**Background**

A model-aircraft brand sells electric models of up to 3 kg. It has main legs that fold on command, but no matching nose leg. It wants an electric retract with steering for the nose, sold boxed and made under contract.

**Goals**

- Swing a 60 g leg and wheel through 90 degrees, and hold it at both ends without power. The held leg may rock by 2 degrees at most.
- Lift against 0.29 N m about the retract axis, also on 4.8 V.
- Complete a stroke in 0.6 s on 6 V, to keep pace with the main legs.
- Survive a landing of 90 N along the leg, with 30 N of drag at a wheel 104 mm from the retract axis (3.1 N m).
- Steer 45 degrees each way by the aircraft's own servo, whose pushrod gives 5 N.
- Survive a blocked leg without damage.

**Constraints**

- Airframe: four 3 mm countersunk screws on 35.5 x 33 mm centres, over an opening 27 mm wide. At most 85 mm long, and 30 mm deep below the mounting face. Steering gear may reach 50 mm to one side of the centreline.
- Leg: existing socket, 5 mm bore, 14 mm deep, held by two opposed M3 grub screws.
- Pushrod: runs fore and aft, and ends in a Z-bend of 1.5 mm wire.
- Receiver: one standard three-pin servo channel, 2.54 mm pitch, 4.8 to 6 V, 1 to 2 ms pulses, 2 A at most.
- Mass: 95 g with lead.
- Environment: an open wheel bay with dust, wet grass and vibration.
- Volume: 20,000 a year. Cost aim: 9 euros ex works.
- The maker is a servo and small-gearbox firm. It has presses, moulding, machining, die casting, gear cutting, sintering, wire forming, sheet work and board assembly. It buys in forgings, extrusions, rubber, springs, plating, motors and bearings.

---

## Lifting is easy, landing is not

The motor has to lift 0.29 N m. A landing puts 3.1 N m on the same axis, over ten times as much. If that load passes through the drive, the drive has to be sized for it. So the leg must lock against the case, and the drive must only move it.

Axes used below: x across, y along the case with the motor toward -y, z toward the wheel.

## Fitting the drive through a 27 mm opening

A lead screw under the retract axis pushes a nut. The nut's cross pin swings a forked trunnion that carries the leg.

| Choice | Taken | Rejected | Why it loses |
|---|---|---|---|
| Motor | in line with the screw | beside it | 15.5 mm motor + 20 mm case = 35.5 mm wide |
| Reduction | two stages, folded back onto the motor's axis | one 10:63 stage | wheel and motor span 28 mm; stacked upward, they take the leg's place |
| Lock | slot with a flat at each end | plain slot | landing pushes 144 N along the screw |
| Ratio | 6.25:1 | 4:1, which gives 0.6 s | 27 N at the nut on 4.8 V; 32 N needed |
| Pushrod joint | link sliding on a wire | eye on the arm | the arm swings 25 mm from the axis and drags the pushrod along |

The result is 74.2 mm long and 26 mm deep below the mounting face. It is 24 mm wide in the opening, across the front screw bosses.

## The slot that becomes a lock

The screw runs 10.8 mm below the pivot. The trunnion's slot is radial, so 21.6 mm of nut travel gives 90 degrees. The nut then runs on to 12.5 mm from mid travel, and its pin slides under a flat parallel to the screw. The leg is now held between that flat and a wall of the case, and no load acts along the screw.

- Lock force: 3.1 N m / 12.7 mm = 244 N, half on each cheek.
- Rails: the pin's ends run in grooves in the shells. 122 N on 1.4 x 2.4 mm is 36 MPa on the nylon.
- Cross pin: 122 N x 4.3 mm / 8.1 mm³ = 65 MPa.
- Rock: (0.18 lock + 0.02 rail + 0.10 pivot) / 12.7 mm = 1.4 degrees at nominal sizes.

The 0.18 mm lets the pin run in although moulded stops scatter. Scatter that opens the lock by as much again makes the rock 2.2 degrees, so the stops need a closer tolerance. The rail's play is only 0.02 mm, so that the rail takes the landing before the screw bends.

The trunnion is zinc. Its jaw over the slot sees an estimated 140 MPa if the full moment comes with the leg up, more than damp glass-filled nylon holds. A through axle is impossible: the axis of the leg's 5 mm bore passes 1.3 mm from the pivot's, so the bore would cut it. Two 5.9 mm journals are therefore cast on, which also saves a part and its fitting, as the cost aim asks.

## Force at the nut

At mid swing the lever is shortest: 0.29 N m / 10.8 mm = 27 N, or 32 N with friction in slot and rails.

A 030-size motor gives about 3.5 mN m stalled on 6 V, and 3.2 after losses in lead and board. Through 6.25:1 at 81% that is 16.2 mN m on the M3 x 0.5 screw. With a greased thread (friction 0.145) the nut pushes with 52 N on 6 V and 42 N on 4.8 V.

Speed is the price: 20,000 rpm / 6.25 x 0.5 mm is 26.7 mm/s at most, so 25 mm takes about 1 s without load.

Both stages are 10:25 at module 0.3, on 5.25 mm centres, which brings the output back to the motor's axis. Two brass plates hold the centres. A flanged 3 x 7 x 3 ball bearing sits in the front one, and its flange leads the thrust into the shells both ways. The motor's ends stand free, so the case doesn't force the gears out of line.

## Steering that lets go when the leg folds

The strut pin turns in the trunnion. Its 7 mm collar bears the 90 N on the trunnion's face (16 MPa), and two flats on the collar key the arm. In bending, the weakest section is at the arm screw's flat: 30 N x 82 mm / 10.5 mm³ = 234 MPa. The bolt steel yields at 640 MPa if hardened to class 8.8; that hardening isn't specified yet and must be.

At 45 degrees the wire and its 5.8 mm link pass the plate's front corner, 29.7 mm from the steering axis. With an arm under 32.6 mm the link would touch it; 35 mm clears it by 2.4 mm. With the link's eye pointing outward, the gear reaches 43 mm.

With the leg up, the wire lies along the pushrod, so the link slides instead of turning the leg.

## Pieces at 20,000 a year

| Piece | Material | Process and what it asks |
|---|---|---|
| Two shells | PA6-GF30 | moulded; parted on the seam, 1 degree draft, slides for the top face and for the right shell's tail end |
| Mounting plate | PA6-GF30 | moulded in a two-plate tool |
| Steering arm | PA6-GF30 | moulded along its bores, then tapped |
| Steering link | PA6 | moulded, slide for the bore |
| Trunnion | zinc | die cast, slides for fork and bore; bore reamed |
| Strut pin | steel 23MnB4 | collar headed; turned, milled, ground, nickel plated |
| Lead screw | steel C10C | headed, thread rolled, seats ground |
| Drive nut | sintered steel | pressed along its cross pin, tapped, oiled |
| Two gear plates | brass C260 | stamped to one outline, reamed |
| Four gears | brass C360 | turned and hobbed |
| Frame post | brass C360 | turned |
| Steering wire | stainless 304 | bent, knurled |
| Control board | FR4 | etched, reflowed |

Mass keeps the case in nylon: shells and plate weigh about 17 g, and would weigh about 85 g in zinc.

Bought: motor, bearing, two end switches, 1.2 mm dowel, E-clip, screws, servo plug, wires and the board's components.

## Wires under the gears

The board lies in grooves below the screw and carries both switches, which the nut presses end-on 12 mm from mid travel. The cross pin's grooves end at 13.1 mm, which leaves 1.1 mm for the braked motor to coast, or 0.8 mm if the switch closes 0.3 mm late.

Three 0.9 mm lead cores and two 0.7 mm motor wires run in a duct under the motor. A 0.9 mm wall shuts it off from the gears. The closing shells squeeze the lead by 0.35 mm, so a pull doesn't reach the solder pads.

## Assembly and service

1. Build motor, gears, screw and nut as one unit, and hook the trunnion over the cross pin.
2. Lay the wired board, then the drive, sideways into the left shell. Solder the motor's wires.
3. Close the right shell with four screws, and fix the plate across both with four more.
4. Fit link, wire and arm from the front, with one screw.

The leg comes off with two grub screws, then the arm with one screw. Eight screws open the case.

## Check against the brief

| Target | Verdict |
|---|---|
| 90 degrees, held without power | met, stop to stop |
| Rock of 2 degrees | to be tested; 1.4 worked out, up to 2.2 with scatter |
| 0.29 N m on 4.8 V | to be tested; 42 N worked out at stall, 38 N at the cut-off (90% of stall current), against 32 N, with a greased thread |
| 0.6 s on 6 V | missed: about 1 s without load, longer with the leg |
| Landing for a 3 kg aircraft | to be tested |
| 45 degrees of steering, 5 N | angle met with the leg down; load to be tested |
| Blocked leg | to be tested: cut-off by current or time |
| Airframe opening, length, depth, screws | met: 24 of 27, 74.2 of 85 and 26 of 30 mm; four countersunk holes on 35.5 x 33 mm |
| Steering room of 50 mm | met: 43 mm |
| Leg socket, pushrod | met: 5 mm pin with two flats, 1.6 mm eye |
| Receiver, 2 A | plug and supply met, 1.3 A stalled; pulse control to be tested |
| 95 g | met: 82 g |
| Dust and wet grass | to be tested; notch and motor window are open, so the board needs lacquer and the bare steel screw plating |
| Vibration | to be tested; only the motor's screws have thread locker; the leg's grub screws need it too, and the arm screw a locking patch |
| 9 euros | not costed, and must be before tooling; served by the cast journals, sintered nut, shared gear-plate outline and stock motor size |

Weak spots still open:

- A dry thread (friction 0.2) leaves only about 33 N on 4.8 V, and 30 N at the cut-off. That doesn't lift the leg; the stronger motor named below must cover it.
- The motor's ratings are estimates, and the controller's firmware is still to be written.
- Steering has no stop of its own. It must be centred before the leg comes up, because the link then has 15.7 mm of slide one way and almost none the other. Nothing enforces this: the buyer must say whether the radio can centre it first and hold it there until the leg is down again, or the wire and link must change. No answer is in yet.
- The lead must be tied clear of the arm.

The nose leg lags the main legs, because I put lift on a weak battery before speed. Before release, screw and nut need a two-start thread, the drive a stronger motor within the 2 A, and grooves and switches room for at least twice the coast; that coast and the stroke with the leg on must be tested. None of these changes is in the model yet: it still has the single-start thread, the 030-size motor and 1.1 mm for the coast.

design.py (build123d, millimetres) builds the pieces and their assembly, and ends with product, the parts list, where each made piece names the folder of its shop programs. Its other words: bodies: what moves as one, the first standing still; joins: how the copies of a body hold; joints: a tree, each at 0 in the pose drawn; after: joints that move first; holds_by: the pair that keeps a setting, or hand, or load; stops: copies that meet at the end of a range; couples: gears, screws, belts and cables; followers: pushed along until they touch; cables: drawn only; order: each copy with the way it comes from, and how far; show: about six seconds of the product at work; beside: lies by the product; pushed: stays until it is moved on; yearly: how many are made in a year; spec: the ratings, loads, sizes and flows of such a product; turn: leaves its place by turning; drives: what moves each axis; tools: tool points with their payload. Part 1 of 2:

FILE: design.py
"""Electric steerable nose retract for model aircraft to 3 kg, retracted.

x runs across the plate, y along the case with the motor toward -y, z toward the wheel.
"""
import functools
import math

from build123d import *


DRAFT = 1  # on every face along a pull
PIN_DRAFT = 0.6  # on core pins
PRESS, LIGHT_PRESS = 0.03, 0.02  # a turned shaft over its reamed hole; the lighter is for a bought ground shaft, whose hole is reamed under
RUN = 0.04  # a running shaft under its reamed hole
SEAT_PLAY = 0.12  # a moulded seat over what lies in it
LEAD_IN = 0.3  # at 45 degrees, on the mouth of each moulded seat

# Axes
PIVOT_Y, PIVOT_Z = 20.5, 19.5
STRUT_Z = 20.8
AXIS_Z = 8.7  # motor and lead screw
SWING = 90
LEVER = PIVOT_Z - AXIS_Z
NUT_TRAVEL = 25  # 22 for the swing, then a run under a locking flat at each end
# From mid travel: the lock takes hold at 11, the switch closes at 12 +-0.3, and the braked motor coasts 0.5 at most
NUT_TRIP, NUT_END = 12, 13.1  # where the switch closes, and where the grooves end
NUT_UP_Y = PIVOT_Y + NUT_TRAVEL / 2
ARM_DROOP = 15

# Mounting plate
PLATE_W, PLATE_L, PLATE_T, PLATE_R, PLATE_Y = 44, 41, 2, 3.5, 20.2
MOUNT_X, MOUNT_Y, MOUNT_D, MOUNT_SINK, MOUNT_RECESS = 35.5, 33, 3.3, 6.4, 0.2  # for 3 mm countersunk airframe screws
NOTCH_W, NOTCH_BACK = 13.8, 26.5
PLATE_SCREWS = [(9.4, 10), (5.9, 33.2)]  # x and y on the right side
PLATE_SCREW_D, PLATE_SCREW_L, PLATE_SCREW_HEAD, PLATE_SCREW_SUNK = 2, 8, 3.8, 0.1
PLATE_PILOT_D, PLATE_PILOT_DEPTH = 1.6, 7

# Case, outside
CASE_H, HALF_W = 26, 10
CASE_BACK, CASE_FRONT, TAIL_END = 40, 5, -33.5
TAIL_R, TAIL_TOP, TAIL_BOTTOM = 9.5, 15.2, 0.7
SWELL_R, SWELL_FROM, SWELL_FULL, SWELL_BLEND = 10.3, -9, -7.5, 2
CHIN_Y, CHIN_LOW, CHIN_HIGH = -0.8, 3.7, 12.5  # where the box's sides run out into the swell
EDGE_R, TAIL_EDGE_R, THROAT_R = 0.6, 0.3, 2
SIDE_BOSS_R, SIDE_BOSS_FOOT = 2.6, 12.8
WINDOW_HALF = 5.2
PANEL_W, PANEL_SPLIT, PANEL_DEEP, PANEL_SHALLOW, PANEL_NOTCH = 5, 7.7, 0.4, 0.2, 1
LEAD_Z, CORE_D, MOTOR_WIRE_D = 2.5, 0.9, 0.7
LEAD_SQUEEZE = 0.35  # across the three cores, as the shells close
LEAD_X = (LEAD_SQUEEZE - 3 * CORE_D) / 2  # the notch lies wholly in the left shell

# Case, inside
WALL, RIB = 1.4, 1.2
ROOM_HALF, WALL_X = 6.8, 8.4  # the ribs' faces and the side wall's
FLOOR_Z, TAIL_FLOOR_Z, TAIL_ROOF_Z = 1.3, 1.65, 13.75
BULKHEAD_FRONT, BULKHEAD_BACK = -0.55, 4.7
RECESS_FRONT, RECESS_STEP, RECESS_TOP, RECESS_HALF = 0.9, 6.4, 11.1, 5.4  # in the bulkhead, for the nut and the gear-down switch
UP_STOP_Z, DOWN_STOP_Z, STRUT_SWEEP_Y = 18.1, 23, 27.3
SEAT_Y, SEAT_END = 37.2, 39.2  # plain seat of the lead screw
GROOVE_X, GROOVE_PLAY = 8.9, 0.15  # the floor of the cross pin's groove, and the room beyond and above the pin
GEAR_ROOM_R, NECK_ROOM_R, TERMINAL_HALF, TERMINAL_ROOM_Y = 9.4, 8.1, 5.4, -30
DUCT_W, DUCT_ROOF_Z, PARTITION_T = 4.5, 2.75, 0.9  # the wires' duct, shut off from the gears
# The bearing places the drive. The motor's ends stand free, and only a narrow saddle near its cap steadies it.
CRADLE_FRONT_GAP, CRADLE_BACK_GAP, CRADLE_FLOOR_GAP, CRADLE_RELIEF, SADDLE_FROM, SADDLE_W = 0.35, 0.55, 0.25, 0.1, 2, 1.5
CASE_SCREWS = [(37.8, 4.4, 7.6), (3.1, 13, 7.6), (-30.8, AXIS_Z + 4, 6.2), (-30.8, AXIS_Z - 4, 6.2)]  # y, z, head's seat from the seam
CASE_SCREW_D, CASE_SCREW_L, CASE_SCREW_HEAD = 1.6, 12, 2.8
CASE_BORE_D, CASE_CLEAR_D, CASE_PILOT_D, CASE_BOSS_R = 3, 1.85, 1.3, 1.7
PEGS, PEG_D, PEG_L = [(37.8, 23.8), (-31.7, AXIS_Z)], 1.4, 1.8

# Trunnion, measured from its pivot
TRUNNION_HALF, TRUNNION_TOP, TRUNNION_FRONT, TRUNNION_BACK = 6.5, 6, 15.5, 3.5
CHEEK_R, JAW_R, FORK_HALF, FORK_ROOF = 16, 3.5, 3.5, -2.3
JAW_TOP = UP_STOP_Z - PIVOT_Z
CROSS_PIN_D, CROSS_PIN_FLATS, SLOT_W = 4.5, 3.8, 4.8  # round in the slot, flat on the lock and on the rails
LOCK_PLAY = 0.18  # between the cross pin and the locking flat, so the pin runs in freely with the trunnion on its moulded stop
RAIL_PLAY = 0.02  # between the cross pin and the rail, so the rail takes the landing before the lead screw bends
RIM, CHEEK_POCKET, BLOCK_POCKET, PIVOT_RING_R = 1.4, 1, 2, 4.2
PIVOT_D, PIVOT_PLAY, PIVOT_END, PIVOT_SHOULDER = 6, 0.1, 9.8, 0.2  # journals cast on the trunnion
PIVOT_CORE_D, PIVOT_CORE_DEPTH = 2.6, 5.5

# Strut pin: a 5 mm seat for the leg
STRUT_D, STRUT_TIP, STRUT_END, STRUT_CHAMFER, STRUT_DIMPLE = 5, -21, 25.7, 0.4, 0.5
FLAT_DEPTH, FLAT_L, LEG_FLAT_Y = 0.5, 4, -14.5
CLIP_GROOVE, CLIP_D, CLIP_T = 3.2, 7, 0.6  # DIN 6799 3.2
CLIP_Y = PIVOT_Y + TRUNNION_BACK + 0.05
# A collar inside the arm's hub bears the landing on the trunnion's face, and its two flats key the arm
THRUST_D, THRUST_FLATS, THRUST_L, THRUST_ROOT_R = 7, 5.5, 2, 0.3
THRUST_FACE = PIVOT_Y - TRUNNION_FRONT - 0.05
THRUST_Y = THRUST_FACE - THRUST_L

# Steering arm, wire and link
ARM_L, ARM_T, ARM_FACE_Y, ARM_ROOT_W, ARM_TIP_D, ARM_TIP_L = 35, 4, -7, 7.4, 5.8, 8.5
HUB_D, HUB_L, HUB_BLEND = 9.8, 11.85, 4
ARM_BOSS_D, ARM_BOSS_TOP, ARM_SCREW_D, ARM_SCREW_L = 6, 6.6, 2.5, 5
ARM_SCREW_Y = ARM_FACE_Y + ARM_T
WIRE_D, WIRE_RUN, WIRE_BEND_R, WIRE_HOOK = 1.8, 29, 2, 3.2
WIRE_KNURL_L, WIRE_GRIP = 5, 0.02  # knurled, and tight in the arm
LINK_D, LINK_L, LINK_BORE, LINK_Y = 5.8, 4.8, 2, 17.2
TAB_W, TAB_T, TAB_BLEND, EYE_DROP, EYE_D = 4.4, 2, 0.8, 6, 1.6

# Motor: 030 frame
MOTOR_D, MOTOR_FLATS, MOTOR_L, MOTOR_CAP_L, MOTOR_Y = 15.5, 12, 18.6, 1.2, -8.8
MOTOR_SHAFT_D, MOTOR_SHAFT_L, MOTOR_BOSS_D, MOTOR_BOSS_L = 1.5, 4.6, 4.7, 1.5  # the shaft is ordered to end with the pinion
MOTOR_HOLE_R, MOTOR_HOLE_ANGLE, TERMINAL_R, TERMINAL_ANGLE, TERMINAL_L = 5, 30, 4, -23, 2.15
MOTOR_BACK = MOTOR_Y - MOTOR_L

# Gears and their frame
MODULE = 0.3
PRESSURE_ANGLE, SHIFT, BACKLASH = 20, 0.4, 0.025
PINION_TEETH, WHEEL_TEETH = 10, 25  # in both stages, 6.25:1 in all
CENTRES, LAY_ANGLE, POST_R, POST_ANGLE = MODULE * (PINION_TEETH + WHEEL_TEETH) / 2, 171, 5.7, -20
FRAME_D, FRAME_FLATS, FRAME_T, FRAME_L, FRAME_SCREW_HOLE = 15.8, 9.6, 1, 8, 2.2
POST_D, SPIGOT_D, AXLE_D = 3, 2, 1.2
FRONT_PLATE_Y = MOTOR_Y + FRAME_L - FRAME_T
MOTOR_PINION_Y, MOTOR_PINION_W = -6.5, 2.3
LAY_Y, LAY_HUB_D, LAY_HUB_L, LAY_PINION_W, LAY_WHEEL_W = -7.7, 2.4, 3.7, 2.1, 2
OUTPUT_Y, OUTPUT_W, OUTPUT_BORE, OUTPUT_HUB_D = -3.7, 1.7, 2.5, 4
LAY_BORE = AXLE_D + RUN + PRESS  # pressing the wheel on closes the bore
AXLE_HOLE = AXLE_D - LIGHT_PRESS
GEAR_CHAMFER = 0.1

# Lead screw, bearing and nut
SCREW_D, SCREW_PITCH, SCREW_FROM, THREAD_END, SCREW_END, JOURNAL_D = 3, 0.5, OUTPUT_Y, 36.7, 38.9, 2
COLLAR_D, COLLAR_L = 4, 0.9
BEARING_D, BEARING_W, BEARING_LAND, FLANGE_D, FLANGE_T = 7, 3, 4.3, 8.1, 0.8  # F683
BEARING_Y = FRONT_PLATE_Y  # flush with the front plate, which it centres; its flange leads the thrust into the shells
BEARING_SEAT, BEARING_POCKET, SHOULDER_BORE, FLANGE_PLAY = SCREW_D + 0.004, BEARING_D + 0.02, 5.8, 0.1  # the seat is m5
MOTOR_PLATE_BORE, FRONT_PLATE_BORE = MOTOR_BOSS_D + 0.02, BEARING_D - 0.01  # each sets one mesh; the front one is N7
COLLAR_Y = BEARING_Y + BEARING_W
THREAD_BLANK, THREAD_FROM = SCREW_D - 0.65 * SCREW_PITCH, COLLAR_Y + COLLAR_L + 0.7
NUT_D, NUT_HALF, NUT_BELLY, NUT_ROOT_R = 6.4, 3.1, 2.9, 0.4
CROSS_PIN_HALF, CROSS_PIN_LAND, CROSS_PIN_CHAMFER = GROOVE_X - GROOVE_PLAY, 0.15, 0.25
FINGER_FRONT, FINGER_BACK, FINGER_DROP = -2.4, -0.9, 4.3  # from the nut's middle; it pushes both switches end-on

# Board and end switches
BOARD_Z, BOARD_T, BOARD_HALF, BOARD_FRONT, BOARD_BACK, BOARD_PLAY = 2, 0.8, 7.6, 5.9, 35.8, 0.1
TONGUE_LEFT, TONGUE_RIGHT, TONGUE_FRONT, PAD_Y, PAD_PITCH = 0.05, 5.1, 1.3, 7.7, 1.4
SWITCH_X, SWITCH_W, SWITCH_L, SWITCH_H = 2.55, 3.5, 2.8, 2.6
PLUNGER_W, PLUNGER_T, PLUNGER_RISE, PLUNGER_OUT, PLUNGER_IN = 1, 0.8, 1.9, 1.9, 0.7
PLUNGER_TRIP, PLUNGER_TRAVEL = 0.5, 1.8
BOARD_TOP = BOARD_Z + BOARD_T
SWITCH_REACH = NUT_TRIP - PLUNGER_TRIP + PLUNGER_OUT + SWITCH_L / 2
SWITCH_UP_Y, SWITCH_DOWN_Y = PIVOT_Y + FINGER_BACK + SWITCH_REACH, PIVOT_Y + FINGER_FRONT - SWITCH_REACH
PLUNGER_PRESSED = NUT_TRAVEL / 2 - NUT_TRIP + PLUNGER_TRIP  # with the nut at rest

# Plug (JR type, three sockets at 2.54), lead and loose grub screws
PLUG_W, PLUG_T, PLUG_L, PLUG_GRIP_T, PLUG_GRIP_L, PLUG_PITCH = 7.9, 2.7, 14.5, 3.5, 5.5, 2.54
CONTACT_W, CONTACT_FROM, CONTACT_TO = 1.9, 1, 12.5
LATCH_WINDOW_W, LATCH_WINDOW_FROM, LATCH_W, LATCH_TIP, LATCH_ROOT = 1.8, 4, 1, 5.8, 8.5
PLUG = Location((-83.6, 23.9, 3.1)) * Rot(0, 0, -7) * Rot(0, 48, 0) * Rot(0, 0, 37)
LEAD_WAY = [(-1.7, -36, 2.7), (-5, -37, 3), (-8.5, -34.5, 3), (-11.5, -29, 2.8), (-13, -22, 3.5), (-14, -13.5, 4), (-16, -6.5, 5),
            (-20, -2, 6.3), (-25, 0.5, 9.3), (-29, 3, 12.5), (-33, 5.5, 15), (-39.5, 13.5, 17.8), (-49, 20.5, 20.5), (-61, 23, 19), (-68, 22.5, 16.3)]
GRUB_D, GRUB_L, GRUBS = 3, 5, [(-49.2, 2.3, 4), (-41.4, -14.8, -23)]  # x, y, heading


def polar(radius, angle):
    return radius * math.cos(math.radians(angle)), radius * math.sin(math.radians(angle))


def side_view(corners, radius=0, x=0):
    """An outline of (y, z) corners on a plane across x."""
    with BuildSketch(Plane.YZ.offset(x)) as view:
        Polygon(*corners, align=None)
        if radius:
            fillet(view.vertices(), radius)
    return view.sketch


def window(y0, y1, z0, z1, radius=0, x=0):
    return side_view([(y0, z0), (y1, z0), (y1, z1), (y0, z1)], radius, x)


def disc(y, z, d, x=0):
    with BuildSketch(Plane.YZ.offset(x)) as view:
        with Locations((y, z)):
            Circle(d / 2)
    return view.sketch


def drafted(sketch, depth, angle=DRAFT):
    """The sketch drawn out along its normal (against it, for a negative depth), narrowing as it goes."""
    solids = []
    for face in sketch.faces():
        way = face.normal_at() * math.copysign(1, depth)
        prism = Solid.extrude(face, way * abs(depth))
        walls = [f for f in prism.faces() if abs(f.normal_at().dot(way)) < 0.5]
        solids.append(prism.draft(walls, Plane(face.center(), z_dir=way), angle))
    return solids


def mouth(y0, y1, z0, z1, x=0):
    """The lead-in of a seat that opens at x, and the way to it from the seam."""
    wide = window(y0 - LEAD_IN, y1 + LEAD_IN, z0 - LEAD_IN, z1 + LEAD_IN, x=x)
    return drafted(wide, LEAD_IN + 0.02, 45) + drafted(wide, -x - 0.1, -DRAFT)


def round_seat(d, y0, y1):
    """A seat about the lead screw's axis, with its lead-in at the seam."""
    with BuildPart() as seat:
        with BuildSketch(Plane.XZ.offset(-y0)):
            with Locations((0, AXIS_Z)):
                Circle(d / 2)
                Trapezoid(d + 2 * LEAD_IN, d / 2 * 0.7, 45, rotation=-90, align=(Align.CENTER, Align.MIN))
        extrude(amount=y0 - y1)
    return seat.part


def bay(outline, radius):
    """A room in the tail: the outline seen from the side, closed by a round wall about the motor's axis."""
    with BuildPart() as room:
        add(drafted(outline, radius + 1))
        with Locations((0, 0, AXIS_Z)):
            Cylinder(radius, -3 * TAIL_END, rotation=(90, 0, 0), mode=Mode.INTERSECT)
    return room.part


# Case

def make_mounting_plate():
    with BuildPart() as plate:
        with BuildSketch(mode=Mode.PRIVATE) as outline:
            with Locations((0, PLATE_Y)):
                RectangleRounded(PLATE_W, PLATE_L, PLATE_R)
            with Locations((0, NOTCH_BACK)):
                Rectangle(NOTCH_W, PLATE_L, align=(Align.CENTER, Align.MAX), mode=Mode.SUBTRACT)
        add(drafted(outline.sketch, PLATE_T))
        with Locations((0, PLATE_Y, PLATE_T)):
            with GridLocations(MOUNT_X, MOUNT_Y, 2, 2):
                Cylinder(MOUNT_SINK / 2, 2 * MOUNT_RECESS, mode=Mode.SUBTRACT)
                with Locations((0, 0, -MOUNT_RECESS)):
                    CounterSinkHole(MOUNT_D / 2, MOUNT_SINK / 2, counter_sink_angle=90)
        with Locations(*[(side * x, y, PLATE_T) for x, y in PLATE_SCREWS for side in (1, -1)]):
            CounterSinkHole(PLATE_SCREW_D / 2 + 0.1, PLATE_SCREW_HEAD / 2 + PLATE_SCREW_SUNK + 0.2, counter_sink_angle=90)
    return plate.part


@functools.cache
def shell_skin():
    """The solid outside of the case's +x half."""
    with BuildPart() as tail:
        with BuildSketch(Plane.XY.offset(AXIS_Z)) as flank:
            Polygon((0, TAIL_END - 1), (TAIL_R, TAIL_END - 1), (TAIL_R, SWELL_FROM), (SWELL_R, SWELL_FULL),
                    (SWELL_R, CHIN_Y), (TAIL_R, CASE_FRONT), (0, CASE_FRONT), align=None)
            fillet(flank.vertices().filter_by_position(Axis.Y, SWELL_FROM - 0.1, SWELL_FULL + 0.1), SWELL_BLEND)
        revolve(axis=Axis((0, 0, AXIS_Z), (0, 1, 0)))
        add(drafted(window(TAIL_END, CASE_FRONT + 1, TAIL_BOTTOM, TAIL_TOP), HALF_W + 1), mode=Mode.INTERSECT)
        fillet(tail.edges().filter_by(GeomType.ELLIPSE).filter_by_position(Axis.Y, TAIL_END, TAIL_END + 1), TAIL_EDGE_R)
    with BuildPart() as boss:
        with Locations((*PLATE_SCREWS[0], SIDE_BOSS_FOOT)):
            Cylinder(SIDE_BOSS_R, CASE_H - SIDE_BOSS_FOOT + 1, align=(Align.CENTER, Align.CENTER, Align.MIN))
        fillet(boss.edges().sort_by(Axis.Z)[0], EDGE_R)
    with BuildPart() as skin:
        with BuildSketch(Plane.YZ, mode=Mode.PRIVATE) as outline:
            Polygon((CASE_FRONT - 0.5, 0), (CASE_BACK, 0), (CASE_BACK, CASE_H + 2), (CASE_FRONT, CASE_H + 2), (CASE_FRONT, TAIL_TOP),
                    (CHIN_Y + 2.5, TAIL_TOP), (CHIN_Y, CHIN_HIGH), (CHIN_Y, CHIN_LOW), align=None)
            fillet(outline.vertices().sort_by_distance((CASE_FRONT, TAIL_TOP))[0], THROAT_R)
            fillet(outline.vertices().sort_by_distance((CASE_BACK, 0))[0], 1)
        add(drafted(outline.sketch, HALF_W))
        fillet(skin.faces().sort_by(Axis.X)[-1].edges().filter_by(lambda e: e.center().Z < 1 or e.center().Y > CASE_BACK - 1), EDGE_R)
        add(tail.part)
        add(boss.part)
        split(bisect_by=Plane.XY.offset(CASE_H), keep=Keep.BOTTOM)
    return skin.part


def wall_pockets():
    """What is cored out of the side wall, between its ribs and round the pivot's boss."""
    rail, boss_r = CROSS_PIN_FLATS / 2 + GROOVE_PLAY + RIB, PIVOT_D / 2 + WALL
    front, back = CASE_FRONT + WALL, STRUT_SWEEP_Y - 0.3
    with BuildSketch(Plane.YZ.offset(ROOM_HALF - 0.1)) as pockets:
        Polygon((front, AXIS_Z + rail), (CASE_BACK - WALL - 0.3, AXIS_Z + rail), (CASE_BACK - WALL - 0.3, UP_STOP_Z - 0.3), (back, UP_STOP_Z - 0.3),
                (back, DOWN_STOP_Z - 1), (NOTCH_BACK - 0.3, DOWN_STOP_Z - 0.2), (NOTCH_BACK - 0.3, CASE_H - WALL),
                (PLATE_SCREWS[0][1] + SIDE_BOSS_R, CASE_H - WALL), (PLATE_SCREWS[0][1] + SIDE_BOSS_R, CASE_H - PLATE_PILOT_DEPTH - RIB),
                (front, CASE_H - PLATE_PILOT_DEPTH - RIB), align=None)
        # Under the rail, but for each end, where the locked pin loads it
        with Locations((PIVOT_Y, BOARD_TOP + RIB)):
            Rectangle(NUT_TRAVEL - 2 * CROSS_PIN_FLATS, AXIS_Z - rail - BOARD_TOP - RIB, align=(Align.CENTER, Align.MIN))
        with Locations((PIVOT_Y, PIVOT_Z)):
            Circle(boss_r, mode=Mode.SUBTRACT)
            Rectangle(2 * boss_r, CASE_H, align=(Align.CENTER, Align.MIN), mode=Mode.SUBTRACT)
            Rectangle(RIB, LEVER, align=(Align.CENTER, Align.MAX), mode=Mode.SUBTRACT)
        fillet([v for v in pockets.vertices() if abs(v.Y - PIVOT_Z) > 1e-3], 0.4)
    return pockets.sketch


@functools.cache
def shell_half():
    """What both shells share, on the +x side."""
    inner_back = CASE_BACK - WALL
    screw_y, screw_z, _ = CASE_SCREWS[0]
    boss_front = CASE_SCREWS[2][0] + CASE_BOSS_R
    boss_x, boss_y = PLATE_SCREWS[1]
    loft_front, loft_floor, loft_roof = STRUT_SWEEP_Y + RIB, UP_STOP_Z + RIB, CASE_H - WALL
    peg_y, peg_z = PEGS[0]
    reach = NUT_END + CROSS_PIN_D / 2
    groove = (PIVOT_Y - reach, PIVOT_Y + reach, AXIS_Z - CROSS_PIN_FLATS / 2 - RAIL_PLAY, AXIS_Z + CROSS_PIN_FLATS / 2 + GROOVE_PLAY)
    board = (BOARD_FRONT - BOARD_PLAY, BOARD_BACK + BOARD_PLAY, BOARD_Z, BOARD_TOP + BOARD_PLAY)
    flange, shoulder_back = (COLLAR_Y - FLANGE_T - FLANGE_PLAY / 2, COLLAR_Y + FLANGE_PLAY / 2), COLLAR_Y + RIB
    cradle_back, cradle_front, cradle_floor = MOTOR_BACK - CRADLE_BACK_GAP, MOTOR_Y + CRADLE_FRONT_GAP, AXIS_Z - MOTOR_FLATS / 2 - CRADLE_FLOOR_GAP
    gear_floor = DUCT_ROOF_Z + PARTITION_T
    with BuildPart() as shell:
        add(shell_skin())
        # Trunnion's room, with the two walls that stop its swing
        room = side_view([(BULKHEAD_BACK, FLOOR_Z), (screw_y - CASE_BOSS_R, FLOOR_Z), (screw_y - CASE_BOSS_R, screw_z + 1.4), (SEAT_Y, screw_z + 2.5),
                          (SEAT_Y, AXIS_Z + 2.2), (inner_back, AXIS_Z + 2.2), (inner_back, UP_STOP_Z), (STRUT_SWEEP_Y, UP_STOP_Z),
                          (STRUT_SWEEP_Y, DOWN_STOP_Z - 0.8), (NOTCH_BACK, DOWN_STOP_Z), (NOTCH_BACK, CASE_H + 2), (0, CASE_H + 2),
                          (0, TAIL_TOP + 0.15), (BULKHEAD_BACK, TAIL_TOP + 0.15)], 0.5)
        add(drafted(room, ROOM_HALF), mode=Mode.SUBTRACT)
        add(drafted(wall_pockets(), WALL_X - ROOM_HALF + 0.1), mode=Mode.SUBTRACT)
        # Coring round the rear plate screw's boss
        loft = side_view([(loft_front, loft_floor), (inner_back, loft_floor), (inner_back, peg_z - 1.6), (peg_y - 1.6, peg_z - 1.6),
                          (peg_y - 1.6, loft_roof), (loft_front, loft_roof)], 0.5)
        add(drafted(loft, boss_x - 2), mode=Mode.SUBTRACT)
        add(drafted(window(loft_front + 0.1, boss_y - 2, loft_floor + 0.1, loft_roof - 0.1, 0.5), WALL_X), mode=Mode.SUBTRACT)
        add(drafted(window(boss_y + 2, inner_back - 0.1, loft_floor + 0.1, peg_z - 1.7, 0.5), WALL_X), mode=Mode.SUBTRACT)
        # Groove for the nut's cross pin, groove for the board, seat for the pivot
        extrude(window(*groove, 0.4, ROOM_HALF - 1), GROOVE_X - ROOM_HALF + 1, mode=Mode.SUBTRACT)
        extrude(window(*board), BOARD_HALF + BOARD_PLAY, mode=Mode.SUBTRACT)
        add(mouth(*groove, ROOM_HALF) + mouth(*board, ROOM_HALF), mode=Mode.SUBTRACT)
        add(drafted(disc(PIVOT_Y, PIVOT_Z, PIVOT_D, TRUNNION_HALF), HALF_W + 1 - TRUNNION_HALF, PIN_DRAFT), mode=Mode.SUBTRACT)
        with Locations(Plane((ROOM_HALF, PIVOT_Y, PIVOT_Z), z_dir=(1, 0, 0))):
            Cone(PIVOT_D / 2 + LEAD_IN + 0.5, PIVOT_D / 2 + LEAD_IN - 0.5, 1, mode=Mode.SUBTRACT)
        # Recess in the bulkhead, and the coring beside it
        recess = side_view([(RECESS_FRONT, TAIL_FLOOR_Z), (BULKHEAD_BACK + 1, TAIL_FLOOR_Z), (BULKHEAD_BACK + 1, RECESS_TOP), (shoulder_back, RECESS_TOP),
                            (shoulder_back, RECESS_STEP), (RECESS_FRONT, RECESS_STEP)], 0.3)
        add(drafted(recess, RECESS_HALF), mode=Mode.SUBTRACT)
        add(drafted(window(shoulder_back + 0.1, groove[0] - RIB, BOARD_TOP + 2, RECESS_TOP - 0.7, 0.4), WALL_X), mode=Mode.SUBTRACT)
        # Bearing pocket, the groove for its flange and the shoulder behind it; the screw's far seat
        add(round_seat(BEARING_POCKET, BULKHEAD_FRONT - 1, COLLAR_Y), mode=Mode.SUBTRACT)
        add(round_seat(FLANGE_D + 0.3, *flange), mode=Mode.SUBTRACT)
        add(mouth(*flange, AXIS_Z - FLANGE_D / 2, AXIS_Z + FLANGE_D / 2), mode=Mode.SUBTRACT)
        add(round_seat(SHOULDER_BORE, COLLAR_Y - 0.1, shoulder_back + 1), mode=Mode.SUBTRACT)
        add(round_seat(JOURNAL_D + SEAT_PLAY, SEAT_Y - 1, SEAT_END), mode=Mode.SUBTRACT)
        # Gear room, whose floor and roof keep the gear frame from turning
        add(bay(window(SWELL_FULL + 0.5, BULKHEAD_FRONT, gear_floor, TAIL_ROOF_Z), GEAR_ROOM_R), mode=Mode.SUBTRACT)
        add(bay(window(MOTOR_Y - 0.1, SWELL_FULL + 1, gear_floor, TAIL_ROOF_Z), NECK_ROOM_R), mode=Mode.SUBTRACT)
        # Motor cradle with its saddle, window, terminal room
        add(bay(window(cradle_back, cradle_front, cradle_floor, TAIL_TOP + 2), (MOTOR_D + SEAT_PLAY) / 2), mode=Mode.SUBTRACT)
        for y0, y1 in ((cradle_back, MOTOR_BACK + SADDLE_FROM), (MOTOR_BACK + SADDLE_FROM + SADDLE_W, cradle_front)):
            add(bay(window(y0, y1, cradle_floor, TAIL_TOP + 2), (MOTOR_D + SEAT_PLAY) / 2 + CRADLE_RELIEF), mode=Mode.SUBTRACT)
        add(drafted(window(cradle_back, cradle_front, TAIL_ROOF_Z - 1, TAIL_TOP + 2), WINDOW_HALF), mode=Mode.SUBTRACT)
        terminals = side_view([(MOTOR_BACK + 1, TAIL_FLOOR_Z + 1), (MOTOR_BACK + 1, TAIL_ROOF_Z), (boss_front, TAIL_ROOF_Z), (boss_front, AXIS_Z + 3.1),
                               (TERMINAL_ROOM_Y, AXIS_Z + 2.2), (TERMINAL_ROOM_Y, AXIS_Z - 2.2), (boss_front, AXIS_Z - 3.1), (boss_front, TAIL_FLOOR_Z + 1)])
        add([room & bay(terminals, NECK_ROOM_R - 0.4) for room in drafted(terminals, TERMINAL_HALF)], mode=Mode.SUBTRACT)
        add(bay(window(TERMINAL_ROOM_Y + 0.1, MOTOR_BACK + 1, AXIS_Z - 1.8, AXIS_Z + 1.8), MOTOR_D / 2 - 0.1), mode=Mode.SUBTRACT)
        # Duct for the wires, under motor, gear room and bearing. They lie in the left shell; the right one is as open, so none is pinched.
        duct = side_view([(TAIL_END + WALL, TAIL_FLOOR_Z), (RECESS_FRONT + 1, TAIL_FLOOR_Z), (RECESS_FRONT + 1, DUCT_ROOF_Z), (MOTOR_BACK + 2, DUCT_ROOF_Z),
                          (MOTOR_BACK + 2, LEAD_Z + CORE_D / 2 + 0.1), (TAIL_END + WALL, LEAD_Z + CORE_D / 2 + 0.1)])
        add(drafted(duct, DUCT_W), mode=Mode.SUBTRACT)
        add(mouth(MOTOR_Y, RECESS_FRONT + 1, TAIL_FLOOR_Z + 0.5, DUCT_ROOF_Z), mode=Mode.SUBTRACT)
    return shell.part


def plate_pilots(side):
    """Pilot holes of the plate screws, which the slide forms."""
    with BuildSketch(Plane.XY.offset(CASE_H)) as holes:
        with Locations(*[(side * x, y) for x, y in PLATE_SCREWS]):
            Circle(PLATE_PILOT_D / 2 + 0.05)
    return drafted(holes.sketch, -PLATE_PILOT_DEPTH, PIN_DRAFT)


def head_recesses():
    """Recesses for the case screws' heads in the left shell."""
    return [solid for y, z, seat in CASE_SCREWS for solid in drafted(disc(y, z, CASE_BORE_D + 0.1, -HALF_W - 0.5), HALF_W + 0.5 - seat, PIN_DRAFT)]


def lead_notch():
    """The notch in the left shell's tail: the right shell squeezes the lead in it, so a pull doesn't reach the pads."""
    with BuildPart() as notch:
        with BuildSketch(Plane.XZ.offset(-TAIL_END + 1)):
            with Locations((0, LEAD_Z)):
                RectangleRounded(-4 * LEAD_X, CORE_D + 0.05, 0.3)
                Rectangle(CORE_D + LEAD_IN - 0.1, CORE_D + LEAD_IN - 0.1, rotation=45)
        extrude(amount=-WALL - 2)
    return notch.part


def peg(y, z):
    with BuildPart() as pin:
        add(drafted(disc(y, z, PEG_D), -PEG_L, 2))
        chamfer(pin.faces().sort_by(Axis.X)[0].edges(), LEAD_IN)
    return pin.part


def make_right_shell():
    with BuildPart() as shell:
        add(shell_half())
        add(plate_pilots(1), mode=Mode.SUBTRACT)
        for y, z, seat in CASE_SCREWS:
            add(drafted(disc(y, z, CASE_PILOT_D + 0.05), CASE_SCREW_L - seat + 0.7, PIN_DRAFT), mode=Mode.SUBTRACT)
        for y, z in PEGS:
            add(peg(y, z))
        # Two shallow panels on the tail's end, which a second slide forms
        with BuildSketch(Plane.XZ.offset(-TAIL_END)):
            with Locations((0, PANEL_SPLIT)):
                Rectangle(PANEL_W, TAIL_TOP, align=Align.MIN)
            with Locations((PANEL_W, AXIS_Z + 0.3)):
                Circle(PANEL_NOTCH)
        extrude(amount=-PANEL_DEEP, mode=Mode.SUBTRACT)
        with BuildSketch(Plane.XZ.offset(-TAIL_END)):
            Rectangle(PANEL_W, PANEL_SPLIT + 1, align=Align.MIN)
        extrude(amount=-PANEL_SHALLOW, mode=Mode.SUBTRACT)
    return shell.part


def make_left_shell():
    with BuildPart() as shell:
        add(shell_half().mirror(Plane.YZ))
        add(plate_pilots(-1), mode=Mode.SUBTRACT)
        add(lead_notch(), mode=Mode.SUBTRACT)
        add(head_recesses(), mode=Mode.SUBTRACT)
        for y, z, seat in CASE_SCREWS:
            add(drafted(disc(y, z, CASE_CLEAR_D + 0.05), -seat - 0.5, PIN_DRAFT), mode=Mode.SUBTRACT)
        for y, z in PEGS:
            add(drafted(disc(y, z, PEG_D + SEAT_PLAY), -PEG_L - 0.4, 2), mode=Mode.SUBTRACT)
    return shell.part


# Trunnion and strut

def cam_slot():
    """The radial slot, with the two flats under which the cross pin locks the leg up and down. Its sizes hold at the cheeks' inner faces."""
    far, opening = 2 * CHEEK_R, FORK_HALF * math.tan(math.radians(DRAFT))
    flat = LEVER - CROSS_PIN_FLATS / 2 - LOCK_PLAY + opening
    with BuildSketch() as slot:
        SlotCenterPoint(polar(far, -45), polar(LEVER - 0.1, -45), SLOT_W - 2 * opening)
        with Locations((flat, -flat)):
            Rectangle(far, far, align=(Align.MIN, Align.MAX))
    return slot.sketch


def trunnion_outline():
    with BuildSketch() as outline:
        Circle(CHEEK_R)
        with Locations((-TRUNNION_FRONT, JAW_TOP)):
            Rectangle(2 * CHEEK_R, CHEEK_R, align=(Align.MIN, Align.MAX), mode=Mode.INTERSECT)
        with Locations((-TRUNNION_FRONT, JAW_TOP)):
            Rectangle(TRUNNION_FRONT + TRUNNION_BACK, TRUNNION_TOP - JAW_TOP, align=Align.MIN)
        fillet(outline.vertices().sort_by_distance((TRUNNION_BACK, TRUNNION_TOP))[0], TRUNNION_BACK - 0.5)
        fillet(outline.vertices().sort_by_distance((CHEEK_R, JAW_TOP))[0], JAW_R)
        fillet(outline.vertices().sort_by_distance((TRUNNION_BACK, JAW_TOP))[0], 0.3)
        fillet(outline.vertices().sort_by_distance((-TRUNNION_FRONT, TRUNNION_TOP))[0], 0.3)
        add(cam_slot(), mode=Mode.SUBTRACT)
        fillet([v for v in outline.vertices() if v.X > LEVER / 2 and v.Y < -LEVER * 0.7 and abs(math.hypot(v.X, v.Y) - CHEEK_R) < 1e-3], 0.15)
    return Plane.YZ * outline.sketch


def cheek_pockets():
    """Pockets between the ribs of a cheek"""
    with BuildSketch() as pockets:
        Circle(CHEEK_R - RIM)
        with Locations((RIM - TRUNNION_FRONT, -PIVOT_RING_R - 0.6)):
            Rectangle(TRUNNION_FRONT + LEVER - CROSS_PIN_FLATS / 2 - 2 * RIM, CHEEK_R, align=(Align.MIN, Align.MAX), mode=Mode.INTERSECT)
        Rectangle(3 * CHEEK_R, SLOT_W + 2 * RIM, rotation=-45, mode=Mode.SUBTRACT)
        Rectangle(RIM, 2 * CHEEK_R, mode=Mode.SUBTRACT)
        with Locations((0, -LEVER + 1.5)):
            Rectangle(CHEEK_R, RIM, align=(Align.MAX, Align.CENTER), mode=Mode.SUBTRACT)
        fillet(pockets.vertices(), 0.5)
    return Plane.YZ.offset(TRUNNION_HALF) * pockets.sketch


def fork_gap():
    """The room between the cheeks, which the lower slide forms."""
    with BuildPart() as gap:
        with BuildSketch(Plane.XZ) as section:
            with Locations((0, FORK_ROOF)):
                Trapezoid(2 * FORK_HALF + 2 * CHEEK_R * math.tan(math.radians(DRAFT)), CHEEK_R, 90 - DRAFT, align=(Align.CENTER, Align.MAX))
            fillet(section.vertices().group_by(Axis.Y)[-1], 0.3)
        extrude(amount=CHEEK_R + 2, both=True)
        # Behind the block it runs on up between the jaws
        with BuildSketch(Plane.XY.offset(FORK_ROOF - 1), mode=Mode.PRIVATE) as tongue:
            with Locations((0, TRUNNION_BACK - 0.15)):
                Rectangle(2 * (FORK_HALF + math.tan(math.radians(DRAFT))), CHEEK_R - TRUNNION_BACK + 2, align=(Align.CENTER, Align.MIN))
        add(drafted(tongue.sketch, JAW_TOP - FORK_ROOF + 1.5))
    return gap.part


def journal():
    """The +x journal, on a shoulder that keeps the cheek off the wall"""
    with BuildPart() as pivot:
        with BuildSketch(Plane.YZ.offset(TRUNNION_HALF - 0.1), mode=Mode.PRIVATE) as shoulder:
            Circle(PIVOT_RING_R - 0.2)
            with Locations((TRUNNION_BACK - 0.15, 0)):
                Rectangle(PIVOT_D, 2 * PIVOT_D, align=(Align.MIN, Align.CENTER), mode=Mode.SUBTRACT)
        add(drafted(shoulder.sketch, 0.1 + PIVOT_SHOULDER))
        add(drafted(disc(0, 0, PIVOT_D - PIVOT_PLAY, TRUNNION_HALF), PIVOT_END - TRUNNION_HALF, PIN_DRAFT))
        chamfer(pivot.faces().sort_by(Axis.X)[-1].edges(), LEAD_IN)
        fillet(pivot.faces().filter_by(Plane.YZ).sort_by(Axis.X)[1].inner_wires()[0].edges(), 0.35)
    return pivot.part


@functools.cache
def trunnion_body():
    """The trunnion before its fork and bore."""
    with BuildPart() as body:
        add(drafted(trunnion_outline(), TRUNNION_HALF))
        block_pocket = window(RIM - TRUNNION_FRONT, -PIVOT_RING_R, FORK_ROOF + RIM - 0.5, TRUNNION_TOP - RIM, 0.8, TRUNNION_HALF)
        for pocket in drafted(cheek_pockets(), -CHEEK_POCKET, 3 * DRAFT) + drafted(block_pocket, -BLOCK_POCKET, 3 * DRAFT):
            add(pocket.fillet(0.35, pocket.faces().sort_by(Axis.X)[0].edges()), mode=Mode.SUBTRACT)
        add(journal())
        core = drafted(disc(0, 0, PIVOT_CORE_D, PIVOT_END), -PIVOT_CORE_DEPTH, 3 * DRAFT)[0]
        add(core.fillet(0.5, core.faces().sort_by(Axis.X)[0].edges()), mode=Mode.SUBTRACT)
        mirror(about=Plane.YZ)
    return body.part


def make_trunnion():
    with BuildPart() as trunnion:
        add(trunnion_body())
        add(fork_gap(), mode=Mode.SUBTRACT)
        with Locations(Plane((0, -TRUNNION_FRONT, STRUT_Z - PIVOT_Z), z_dir=(0, -1, 0))):
            CounterSinkHole(STRUT_D / 2, STRUT_D / 2 + 0.3, TRUNNION_FRONT + TRUNNION_BACK + 1, 90)
    return trunnion.part


def dowel(d, length):
    with BuildPart() as pin:
        Cylinder(d / 2, length, align=(Align.CENTER, Align.CENTER, Align.MIN))
        chamfer(pin.edges().filter_by(GeomType.CIRCLE), d / 10)
    return pin.part


def turned(profile):
    """A solid of revolution about z from (diameter, z) corners."""
    with BuildPart() as piece:
        with BuildSketch(Plane.XZ):
            Polygon(*[(d / 2, z) for d, z in profile], align=None)
        revolve(axis=Axis.Z)
    return piece.part


def flatted(d, flats):
    with BuildSketch() as outline:
        Circle(d / 2)
        Rectangle(d + 1, flats, mode=Mode.INTERSECT)
    return outline.sketch


def make_strut_pin():
    """Along z, with z the case's y; the hub's flat faces -y."""
    d, c, groove_end = STRUT_D - RUN, STRUT_CHAMFER, CLIP_Y + CLIP_T + 0.05
    with BuildPart() as pin:
        add(turned([(0, STRUT_TIP + STRUT_DIMPLE), (2 * STRUT_DIMPLE, STRUT_TIP), (d - 2 * c, STRUT_TIP), (d, STRUT_TIP + c),
                    (d, THRUST_Y), (THRUST_D, THRUST_Y), (THRUST_D, THRUST_FACE), (d, THRUST_FACE), (d, CLIP_Y), (CLIP_GROOVE, CLIP_Y),
                    (CLIP_GROOVE, groove_end), (d, groove_end), (d, STRUT_END - 0.3), (d - 0.6, STRUT_END), (0, STRUT_END)]))
        rims = pin.edges().filter_by(GeomType.CIRCLE).filter_by_position(Axis.Z, THRUST_Y - 0.1, THRUST_FACE + 0.1)
        fillet(rims, THRUST_ROOT_R)
        with Locations(*[(0, side * (THRUST_FLATS + STRUT_D) / 2, THRUST_Y + THRUST_L / 2) for side in (1, -1)]):
            Box(THRUST_D, STRUT_D, THRUST_L + 1, mode=Mode.SUBTRACT)
        for side, z in ((-1, LEG_FLAT_Y), (1, LEG_FLAT_Y), (-1, ARM_SCREW_Y)):
            with Locations((0, side * (STRUT_D - FLAT_DEPTH), z)):
                Box(STRUT_D, STRUT_D, FLAT_L, mode=Mode.SUBTRACT)
    return pin.part


def make_e_clip():
    with BuildPart() as clip:
        with BuildSketch():
            Circle(CLIP_D / 2)
            Circle(CLIP_GROOVE / 2, mode=Mode.SUBTRACT)
            Rectangle(CLIP_GROOVE - 0.5, CLIP_D, align=(Align.CENTER, Align.MIN), mode=Mode.SUBTRACT)
        extrude(amount=CLIP_T)
    return clip.part


# Steering

def arm_outline():
    """Hub and arm on the parting plane, the arm along -x."""
    with BuildSketch() as outline:
        Circle(HUB_D / 2)
        lean = math.degrees(math.asin((ARM_ROOT_W - ARM_TIP_D) / 2 / ARM_L))
        (rx, ry), (tx, ty) = polar(ARM_ROOT_W / 2, 90 + lean), polar(ARM_TIP_D / 2, 90 + lean)
        Polygon((rx, ry), (tx - ARM_L, ty), (tx - ARM_L, -ty), (rx, -ry), align=None)
        with Locations((-ARM_L, 0)):
            Circle(ARM_TIP_D / 2)
        fillet([v for v in outline.vertices() if -HUB_D < v.X < 0], HUB_BLEND)
    return outline.sketch


def arm_coring():
    """The channel in the arm's back"""
    root, end = -HUB_D / 2 - 1.5, -ARM_L + ARM_TIP_D / 2 + 1.2
    with BuildSketch() as coring:
        Polygon((root, ARM_ROOT_W / 2 - 1.7), (end, ARM_TIP_D / 2 - 1.4), (end, 1.4 - ARM_TIP_D / 2), (root, 1.7 - ARM_ROOT_W / 2), align=None)
        fillet(coring.vertices(), 0.8)
    return drafted(coring.sketch, 1.6 - ARM_T, 2 * DRAFT)


def arm_blank():
    """The arm as moulded. The parting plane is z = 0, the trunnion lies toward +z, the screw's boss points to -y."""
    with BuildPart() as arm:
        add(drafted(arm_outline(), -ARM_T))
        with BuildSketch(mode=Mode.PRIVATE) as hub:
            Circle(HUB_D / 2)
        add(drafted(hub.sketch, HUB_L - ARM_T))
        with BuildSketch(mode=Mode.PRIVATE) as tip:
            with Locations((-ARM_L, 0)):
                Circle(ARM_TIP_D / 2)
        add(drafted(tip.sketch, ARM_TIP_L - ARM_T))
        with BuildSketch(Plane.XZ):
            Circle(ARM_BOSS_D / 2)
        extrude(amount=ARM_BOSS_TOP)
        fillet(arm.faces().sort_by(Axis.Y)[0].edges(), 0.3)
        add(arm_coring(), mode=Mode.SUBTRACT)
        # The socket that keys the hub to the pin's collar, and stops on it
        with BuildSketch(Plane.XY.offset(THRUST_Y - ARM_SCREW_Y)):
            add(flatted(THRUST_D + SEAT_PLAY, THRUST_FLATS + SEAT_PLAY))
        extrude(amount=THRUST_L, mode=Mode.SUBTRACT)
        chamfer(arm.faces().sort_by(Axis.Z)[-1].inner_wires()[0].edges(), LEAD_IN)
        with Locations((0, 0, THRUST_Y - ARM_SCREW_Y)):
            CounterSinkHole((STRUT_D - RUN + SEAT_PLAY) / 2, THRUST_FLATS / 2, counter_sink_angle=90)
        with Locations((-ARM_L, 0, ARM_TIP_L - ARM_T)):
            CounterSinkHole((WIRE_D - WIRE_GRIP) / 2, WIRE_D / 2 + 0.2, counter_sink_angle=90)
    return arm.part


def make_steering_arm():
    with BuildPart() as arm:
        add(arm_blank())
        with BuildSketch(Plane.XZ):
            Circle(ARM_SCREW_D / 2)
        extrude(amount=ARM_BOSS_TOP, mode=Mode.SUBTRACT)
    return arm.part


def make_steering_wire():
    """From the arm's face along z, then bent toward -y."""
    with BuildPart() as wire:
        with BuildLine(Plane.YZ):
            FilletPolyline((0, 0), (0, WIRE_RUN + WIRE_BEND_R), (-WIRE_BEND_R - WIRE_HOOK, WIRE_RUN + WIRE_BEND_R), radius=WIRE_BEND_R)
        with BuildSketch():
            Circle(WIRE_D / 2)
        sweep()
    return wire.part


def link_blank():
    """Barrel along z about its middle, tab toward +y, before the wire's bore."""
    with BuildPart() as link:
        Cylinder(LINK_D / 2, LINK_L)
        with BuildSketch(Plane.YZ) as tab:
            SlotCenterPoint((EYE_DROP / 2 + 1, 0), (EYE_DROP, 0), TAB_W)
        extrude(amount=TAB_T / 2, both=True)
        fillet([e for e in link.edges().filter_by(Axis.Z) if abs(abs(e.center().X) - TAB_T / 2) < 1e-3], TAB_BLEND)
        extrude(disc(EYE_DROP, 0, EYE_D), TAB_T, both=True, mode=Mode.SUBTRACT)
    return link.part


def make_steering_link():
    with BuildPart() as link:
        add(link_blank())
        Hole(LINK_BORE / 2)
    return link.part


# Motor and gears

MOTOR_HOLES = [polar(MOTOR_HOLE_R, MOTOR_HOLE_ANGLE + turn) for turn in (0, 180)]
TERMINALS = [polar(TERMINAL_R, TERMINAL_ANGLE + turn) for turn in (0, 180)]
LAY, POST = polar(CENTRES, LAY_ANGLE), polar(POST_R, POST_ANGLE)


def make_motor_can():
    """Front face at z = 0."""
    with BuildPart() as can:
        extrude(flatted(MOTOR_D, MOTOR_FLATS), MOTOR_CAP_L - MOTOR_L)
        fillet(can.edges().group_by(Axis.Z)[-1], 0.4)
        Cylinder(MOTOR_BOSS_D / 2, MOTOR_BOSS_L, align=(Align.CENTER, Align.CENTER, Align.MIN))
        Hole(MOTOR_SHAFT_D / 2 + 0.02)
        with Locations(*MOTOR_HOLES):
            Hole(1, 3)
    return can.part


def make_motor_end_cap():
    with BuildPart() as cap:
        extrude(flatted(MOTOR_D, MOTOR_FLATS), MOTOR_CAP_L)
        Cylinder(2.5, 0.7, align=(Align.CENTER, Align.CENTER, Align.MAX))
        Hole(MOTOR_SHAFT_D / 2 + 0.02)
        with Locations(*TERMINALS):
            Box(0.3, 1.5, TERMINAL_L, rotation=(0, 0, TERMINAL_ANGLE), align=(Align.CENTER, Align.CENTER, Align.MAX))
    return cap.part


def make_motor_rotor():
    with BuildPart() as rotor:
        add(turned([(0, -MOTOR_L), (MOTOR_SHAFT_D, -MOTOR_L), (MOTOR_SHAFT_D, MOTOR_SHAFT_L - 0.2), (MOTOR_SHAFT_D - 0.4, MOTOR_SHAFT_L), (0, MOTOR_SHAFT_L)]))
    return rotor.part


def frame_plate(centre_d, screw_holes):
    with BuildPart() as plate:
        with BuildSketch() as outline:
            add(flatted(FRAME_D, FRAME_FLATS))
            fillet(outline.vertices().filter_by(lambda v: abs(v.Y) > 1), 1)
        extrude(amount=FRAME_T)
        Hole(centre_d / 2)
        with Locations(LAY):
            Hole(AXLE_HOLE / 2)
        with Locations(POST):
            Hole(SPIGOT_D / 2)
        for spot in screw_holes:
            with Locations(spot):
                Hole(FRAME_SCREW_HOLE / 2)
    return plate.part


def make_motor_plate():
    return frame_plate(MOTOR_PLATE_BORE, MOTOR_HOLES)


def make_front_plate():
    return frame_plate(FRONT_PLATE_BORE, [])


def make_frame_post():
    d, far = SPIGOT_D + PRESS, FRAME_L - FRAME_T
    return turned([(0, 0), (d - 0.3, 0), (d, 0.15), (d, FRAME_T), (POST_D, FRAME_T), (POST_D, far), (d, far), (d, FRAME_L - 0.15), (d - 0.3, FRAME_L), (0, FRAME_L)])


def make_lay_axle():
    return dowel(AXLE_D, FRAME_L)


def tip_d(teeth, shift):
    return MODULE * (teeth + 2 + 2 * shift)


def involute_gear(teeth, shift):
    """Outline of a spur gear, with a tooth on +x."""
    alpha, pitch_r = math.radians(PRESSURE_ANGLE), MODULE * teeth / 2
    base_r, tip_r = pitch_r * math.cos(alpha), tip_d(teeth, shift) / 2
    root_r = tip_r - 2.25 * MODULE
    thickness = MODULE * (math.pi / 2 + 2 * shift * math.tan(alpha)) - BACKLASH

    def half_angle(r):
        roll = math.acos(min(base_r / r, 1))
        return math.degrees(thickness / (2 * pitch_r) + math.tan(alpha) - alpha - math.tan(roll) + roll)

    start_r, step = max(base_r, root_r), 360 / teeth
    flank = [start_r + (tip_r - start_r) * f for f in (0, 0.15, 0.4, 0.7, 1)]
    with BuildSketch() as outline:
        with BuildLine():
            for middle in (k * step for k in range(teeth)):
                for side in (-1, 1):
                    Spline(*[polar(r, middle + side * half_angle(r)) for r in flank])
                    if root_r < base_r:
                        Line(polar(root_r, middle + side * half_angle(base_r)), polar(base_r, middle + side * half_angle(base_r)))
                CenterArc((0, 0), tip_r, middle - half_angle(tip_r), 2 * half_angle(tip_r))
                CenterArc((0, 0), root_r, middle + half_angle(start_r), step - 2 * half_angle(start_r))
        make_face()
    return outline.sketch


def gear(teeth, shift, width, bore, hub_d=0, hub_l=0):
    """Teeth from z = 0 to width, a hub beyond them, and a lead-in at the bore's far end."""
    with BuildPart() as wheel:
        extrude(involute_gear(teeth, shift), width)
        if hub_l:
            c, end = GEAR_CHAMFER, width + hub_l
            add(turned([(0, width), (hub_d, width), (hub_d, end - c), (hub_d - 2 * c, end), (0, end)]))
        with Locations((0, 0, width + hub_l)):
            CounterSinkHole(bore / 2, bore / 2 + GEAR_CHAMFER, counter_sink_angle=90)
    return wheel.part


MOTOR_PINION = dict(teeth=PINION_TEETH, shift=SHIFT, width=MOTOR_PINION_W, bore=MOTOR_SHAFT_D - LIGHT_PRESS)

LAY_WHEEL = dict(teeth=WHEEL_TEETH, shift=-SHIFT, width=LAY_WHEEL_W, bore=LAY_HUB_D)
LAY_PINION = dict(teeth=PINION_TEETH, shift=SHIFT, width=LAY_PINION_W, bore=LAY_BORE, hub_d=LAY_HUB_D + PRESS, hub_l=LAY_HUB_L)
OUTPUT_WHEEL = dict(teeth=WHEEL_TEETH, shift=-SHIFT, width=OUTPUT_W, bore=OUTPUT_BORE, hub_d=OUTPUT_HUB_D, hub_l=BEARING_Y - OUTPUT_Y - OUTPUT_W)


def make_motor_pinion():
    return gear(**MOTOR_PINION)


def make_lay_wheel():
    return gear(**LAY_WHEEL)


def make_lay_pinion():
    return gear(**LAY_PINION)


def make_output_wheel():
    return gear(**OUTPUT_WHEEL)


# Lead screw and nut

def make_lead_screw():
    """Along z, with z the case's y: gear seat, bearing seat, collar, M3 thread, far journal."""
    seat, collar_end = OUTPUT_BORE + PRESS, COLLAR_Y + COLLAR_L
    return turned([(0, SCREW_FROM), (seat - 0.4, SCREW_FROM), (seat, SCREW_FROM + 0.2), (seat, BEARING_Y), (SCREW_D - 0.3, BEARING_Y), (BEARING_SEAT, BEARING_Y + 0.15),
                   (BEARING_SEAT, COLLAR_Y), (COLLAR_D, COLLAR_Y), (COLLAR_D, collar_end), (THREAD_BLANK, collar_end),
                   (THREAD_BLANK, THREAD_FROM - 0.2), (SCREW_D, THREAD_FROM), (SCREW_D, THREAD_END - 0.5),
                   (JOURNAL_D, THREAD_END), (JOURNAL_D, SCREW_END - 0.2), (JOURNAL_D - 0.4, SCREW_END), (0, SCREW_END)])


def ring(bore, outside, width):
    return turned([(bore, 0), (outside, 0), (outside, width), (bore, width)])


def make_bearing_inner_ring():
    return ring(SCREW_D, BEARING_LAND, BEARING_W)


def make_bearing_outer_ring():
    bore, step = BEARING_LAND + 0.1, BEARING_W - FLANGE_T
    return turned([(bore, 0), (BEARING_D, 0), (BEARING_D, step), (FLANGE_D, step), (FLANGE_D, BEARING_W), (bore, BEARING_W)])


def nut_outline():
    """The nut's body, with its finger toward +x."""
    with BuildSketch() as outline:
        Circle(NUT_D / 2)
        with Locations((NUT_BELLY, 0)):
            Rectangle(NUT_D, NUT_D, align=(Align.MIN, Align.CENTER), mode=Mode.SUBTRACT)
        with Locations((0, FINGER_FRONT)):
            Rectangle(FINGER_DROP, FINGER_BACK - FINGER_FRONT, align=Align.MIN)
        fillet(outline.vertices().filter_by(lambda v: v.X > FINGER_DROP - 0.1), 0.15)
        fillet(outline.vertices().filter_by(lambda v: 1 < v.X < NUT_BELLY + 0.1 and v.Y < 0), 0.3)
    return outline.sketch


def cross_pin_outline(less=0):
    with BuildSketch() as outline:
        add(flatted(CROSS_PIN_D - 2 * less, CROSS_PIN_FLATS - 2 * less), rotation=90)
    return outline.sketch


def nut_blank():
    """The nut as pressed along z, the line of its cross pin."""
    pin_end = CROSS_PIN_HALF - CROSS_PIN_CHAMFER
    with BuildPart() as nut:
        extrude(nut_outline(), NUT_HALF)
        extrude(cross_pin_outline(), pin_end)
        fillet(nut.faces().filter_by(Plane.XY).sort_by(Axis.Z)[1].inner_wires()[0].edges(), NUT_ROOT_R)
        add(drafted(Pos(0, 0, pin_end) * cross_pin_outline(CROSS_PIN_LAND), CROSS_PIN_CHAMFER, 45))
        mirror(about=Plane.XY)
    return nut.part


def make_drive_nut():
    """The thread runs along y."""
    with BuildPart() as nut:
        add(nut_blank())
        with Locations(Plane.XZ):
            Hole(SCREW_D / 2)
    return nut.part


# Electrics

BOARD_OUTLINE = [(TONGUE_LEFT, TONGUE_FRONT), (TONGUE_RIGHT, TONGUE_FRONT), (TONGUE_RIGHT, BOARD_FRONT), (BOARD_HALF, BOARD_FRONT),
                 (BOARD_HALF, BOARD_BACK), (-BOARD_HALF, BOARD_BACK), (-BOARD_HALF, BOARD_FRONT), (TONGUE_LEFT, BOARD_FRONT)]
BOARD_R = 0.6
WIRE_PADS = {name: (k - 4) * PAD_PITCH - CORE_D / 2 for k, name in enumerate(("MOTOR_A", "MOTOR_B", "PULSE", "VBAT", "GND"))}


def make_control_board():
    with BuildPart() as board:
        with BuildSketch() as outline:
            Polygon(*BOARD_OUTLINE, align=None)
            fillet(outline.vertices(), BOARD_R)
        extrude(amount=BOARD_T)
    return board.part


def make_switch_body():
    """On z = 0; the plunger stands out toward -y."""
    along = (Align.CENTER, Align.MIN, Align.CENTER)
    with BuildPart() as body:
        Box(SWITCH_W, SWITCH_L, SWITCH_H, align=(Align.CENTER, Align.CENTER, Align.MIN))
        with Locations((0, -SWITCH_L / 2, PLUNGER_RISE)):
            Box(PLUNGER_W + 0.1, PLUNGER_IN, PLUNGER_T + 0.1, align=along, mode=Mode.SUBTRACT)
            with Locations((0, PLUNGER_IN - 0.3)):
                Box(PLUNGER_W + 0.7, PLUNGER_TRAVEL + 0.3, PLUNGER_T + 0.1, align=along, mode=Mode.SUBTRACT)
    return body.part


def make_switch_plunger():
    """As it lies in its body, let go."""
    with BuildPart() as plunger:
        with BuildSketch(Plane.XY.offset(PLUNGER_RISE)) as outline:
            with Locations((0, PLUNGER_IN - SWITCH_L / 2)):
                Rectangle(PLUNGER_W, PLUNGER_IN + PLUNGER_OUT, align=(Align.CENTER, Align.MAX))
                Rectangle(PLUNGER_W + 0.6, 0.3, align=(Align.CENTER, Align.MAX))
            fillet(outline.vertices().group_by(Axis.Y)[0], 0.3)
        extrude(amount=PLUNGER_T / 2, both=True)
    return plunger.part


def make_plug():
    """Mouth at z = 0, the lead enters at z = PLUG_L. A tongue in each window latches its contact."""
    upright = (Align.CENTER, Align.CENTER, Align.MIN)
    with BuildPart() as plug:
        Box(PLUG_W, PLUG_T, PLUG_L, align=upright)
        with Locations((0, -PLUG_T / 2, PLUG_L)):
            Box(PLUG_W, PLUG_GRIP_T, PLUG_GRIP_L, align=(Align.CENTER, Align.MIN, Align.MAX))
        with GridLocations(PLUG_PITCH, 1, 3, 1):
            Box(1, 1, CONTACT_FROM, align=upright, mode=Mode.SUBTRACT)
            with Locations((0, 0, CONTACT_FROM)):
                Box(CONTACT_W, CONTACT_W, PLUG_L, align=upright, mode=Mode.SUBTRACT)
        with BuildSketch(Plane.XZ):
            with GridLocations(PLUG_PITCH, 1, 3, 1):
                with Locations((0, LATCH_ROOT)):
                    Rectangle(LATCH_WINDOW_W, LATCH_ROOT - LATCH_WINDOW_FROM, align=(Align.CENTER, Align.MAX))
                    Rectangle(LATCH_W, LATCH_ROOT - LATCH_TIP, align=(Align.CENTER, Align.MAX), mode=Mode.SUBTRACT)
        extrude(amount=PLUG_T, mode=Mode.SUBTRACT)
    return plug.part


def make_plug_contact():
    """A socket for a 0.64 square pin, with the crimp behind it."""
    with BuildPart() as contact:
        with BuildSketch(Plane.XY.offset(CONTACT_FROM)):
            Rectangle(CONTACT_W, CONTACT_W)
        extrude(amount=CONTACT_TO - CONTACT_FROM)
        with BuildSketch(Plane.XY.offset(CONTACT_FROM)):
            Rectangle(0.7, 0.7)
        extrude(amount=LATCH_TIP, mode=Mode.SUBTRACT)
    return contact.part


# Screws

def cross_recess(across, depth, top):
    with BuildPart() as recess:
        with Locations((0, 0, top)):
            Box(across, across / 4.5, 2 * depth)
            Box(across / 4.5, across, 2 * depth)
            Box(across / 2.2, across / 2.2, 2 * depth, rotation=(0, 0, 45))
        add(turned([(0, top - depth), (across / 3, top - depth), (across, top), (0, top)]), mode=Mode.INTERSECT)
    return recess.part


def pan_screw(d, length, head_d, head_h):
    with BuildPart() as screw:
        Cylinder(head_d / 2, head_h, align=(Align.CENTER, Align.CENTER, Align.MIN))
        fillet(screw.edges().sort_by(Axis.Z)[-1], head_h * 0.55)
        add(turned([(0, 0), (d, 0), (d, d / 8 - length), (d * 0.75, -length), (0, -length)]))
        add(cross_recess(head_d * 0.62, head_h * 0.7, head_h), mode=Mode.SUBTRACT)
    return screw.part
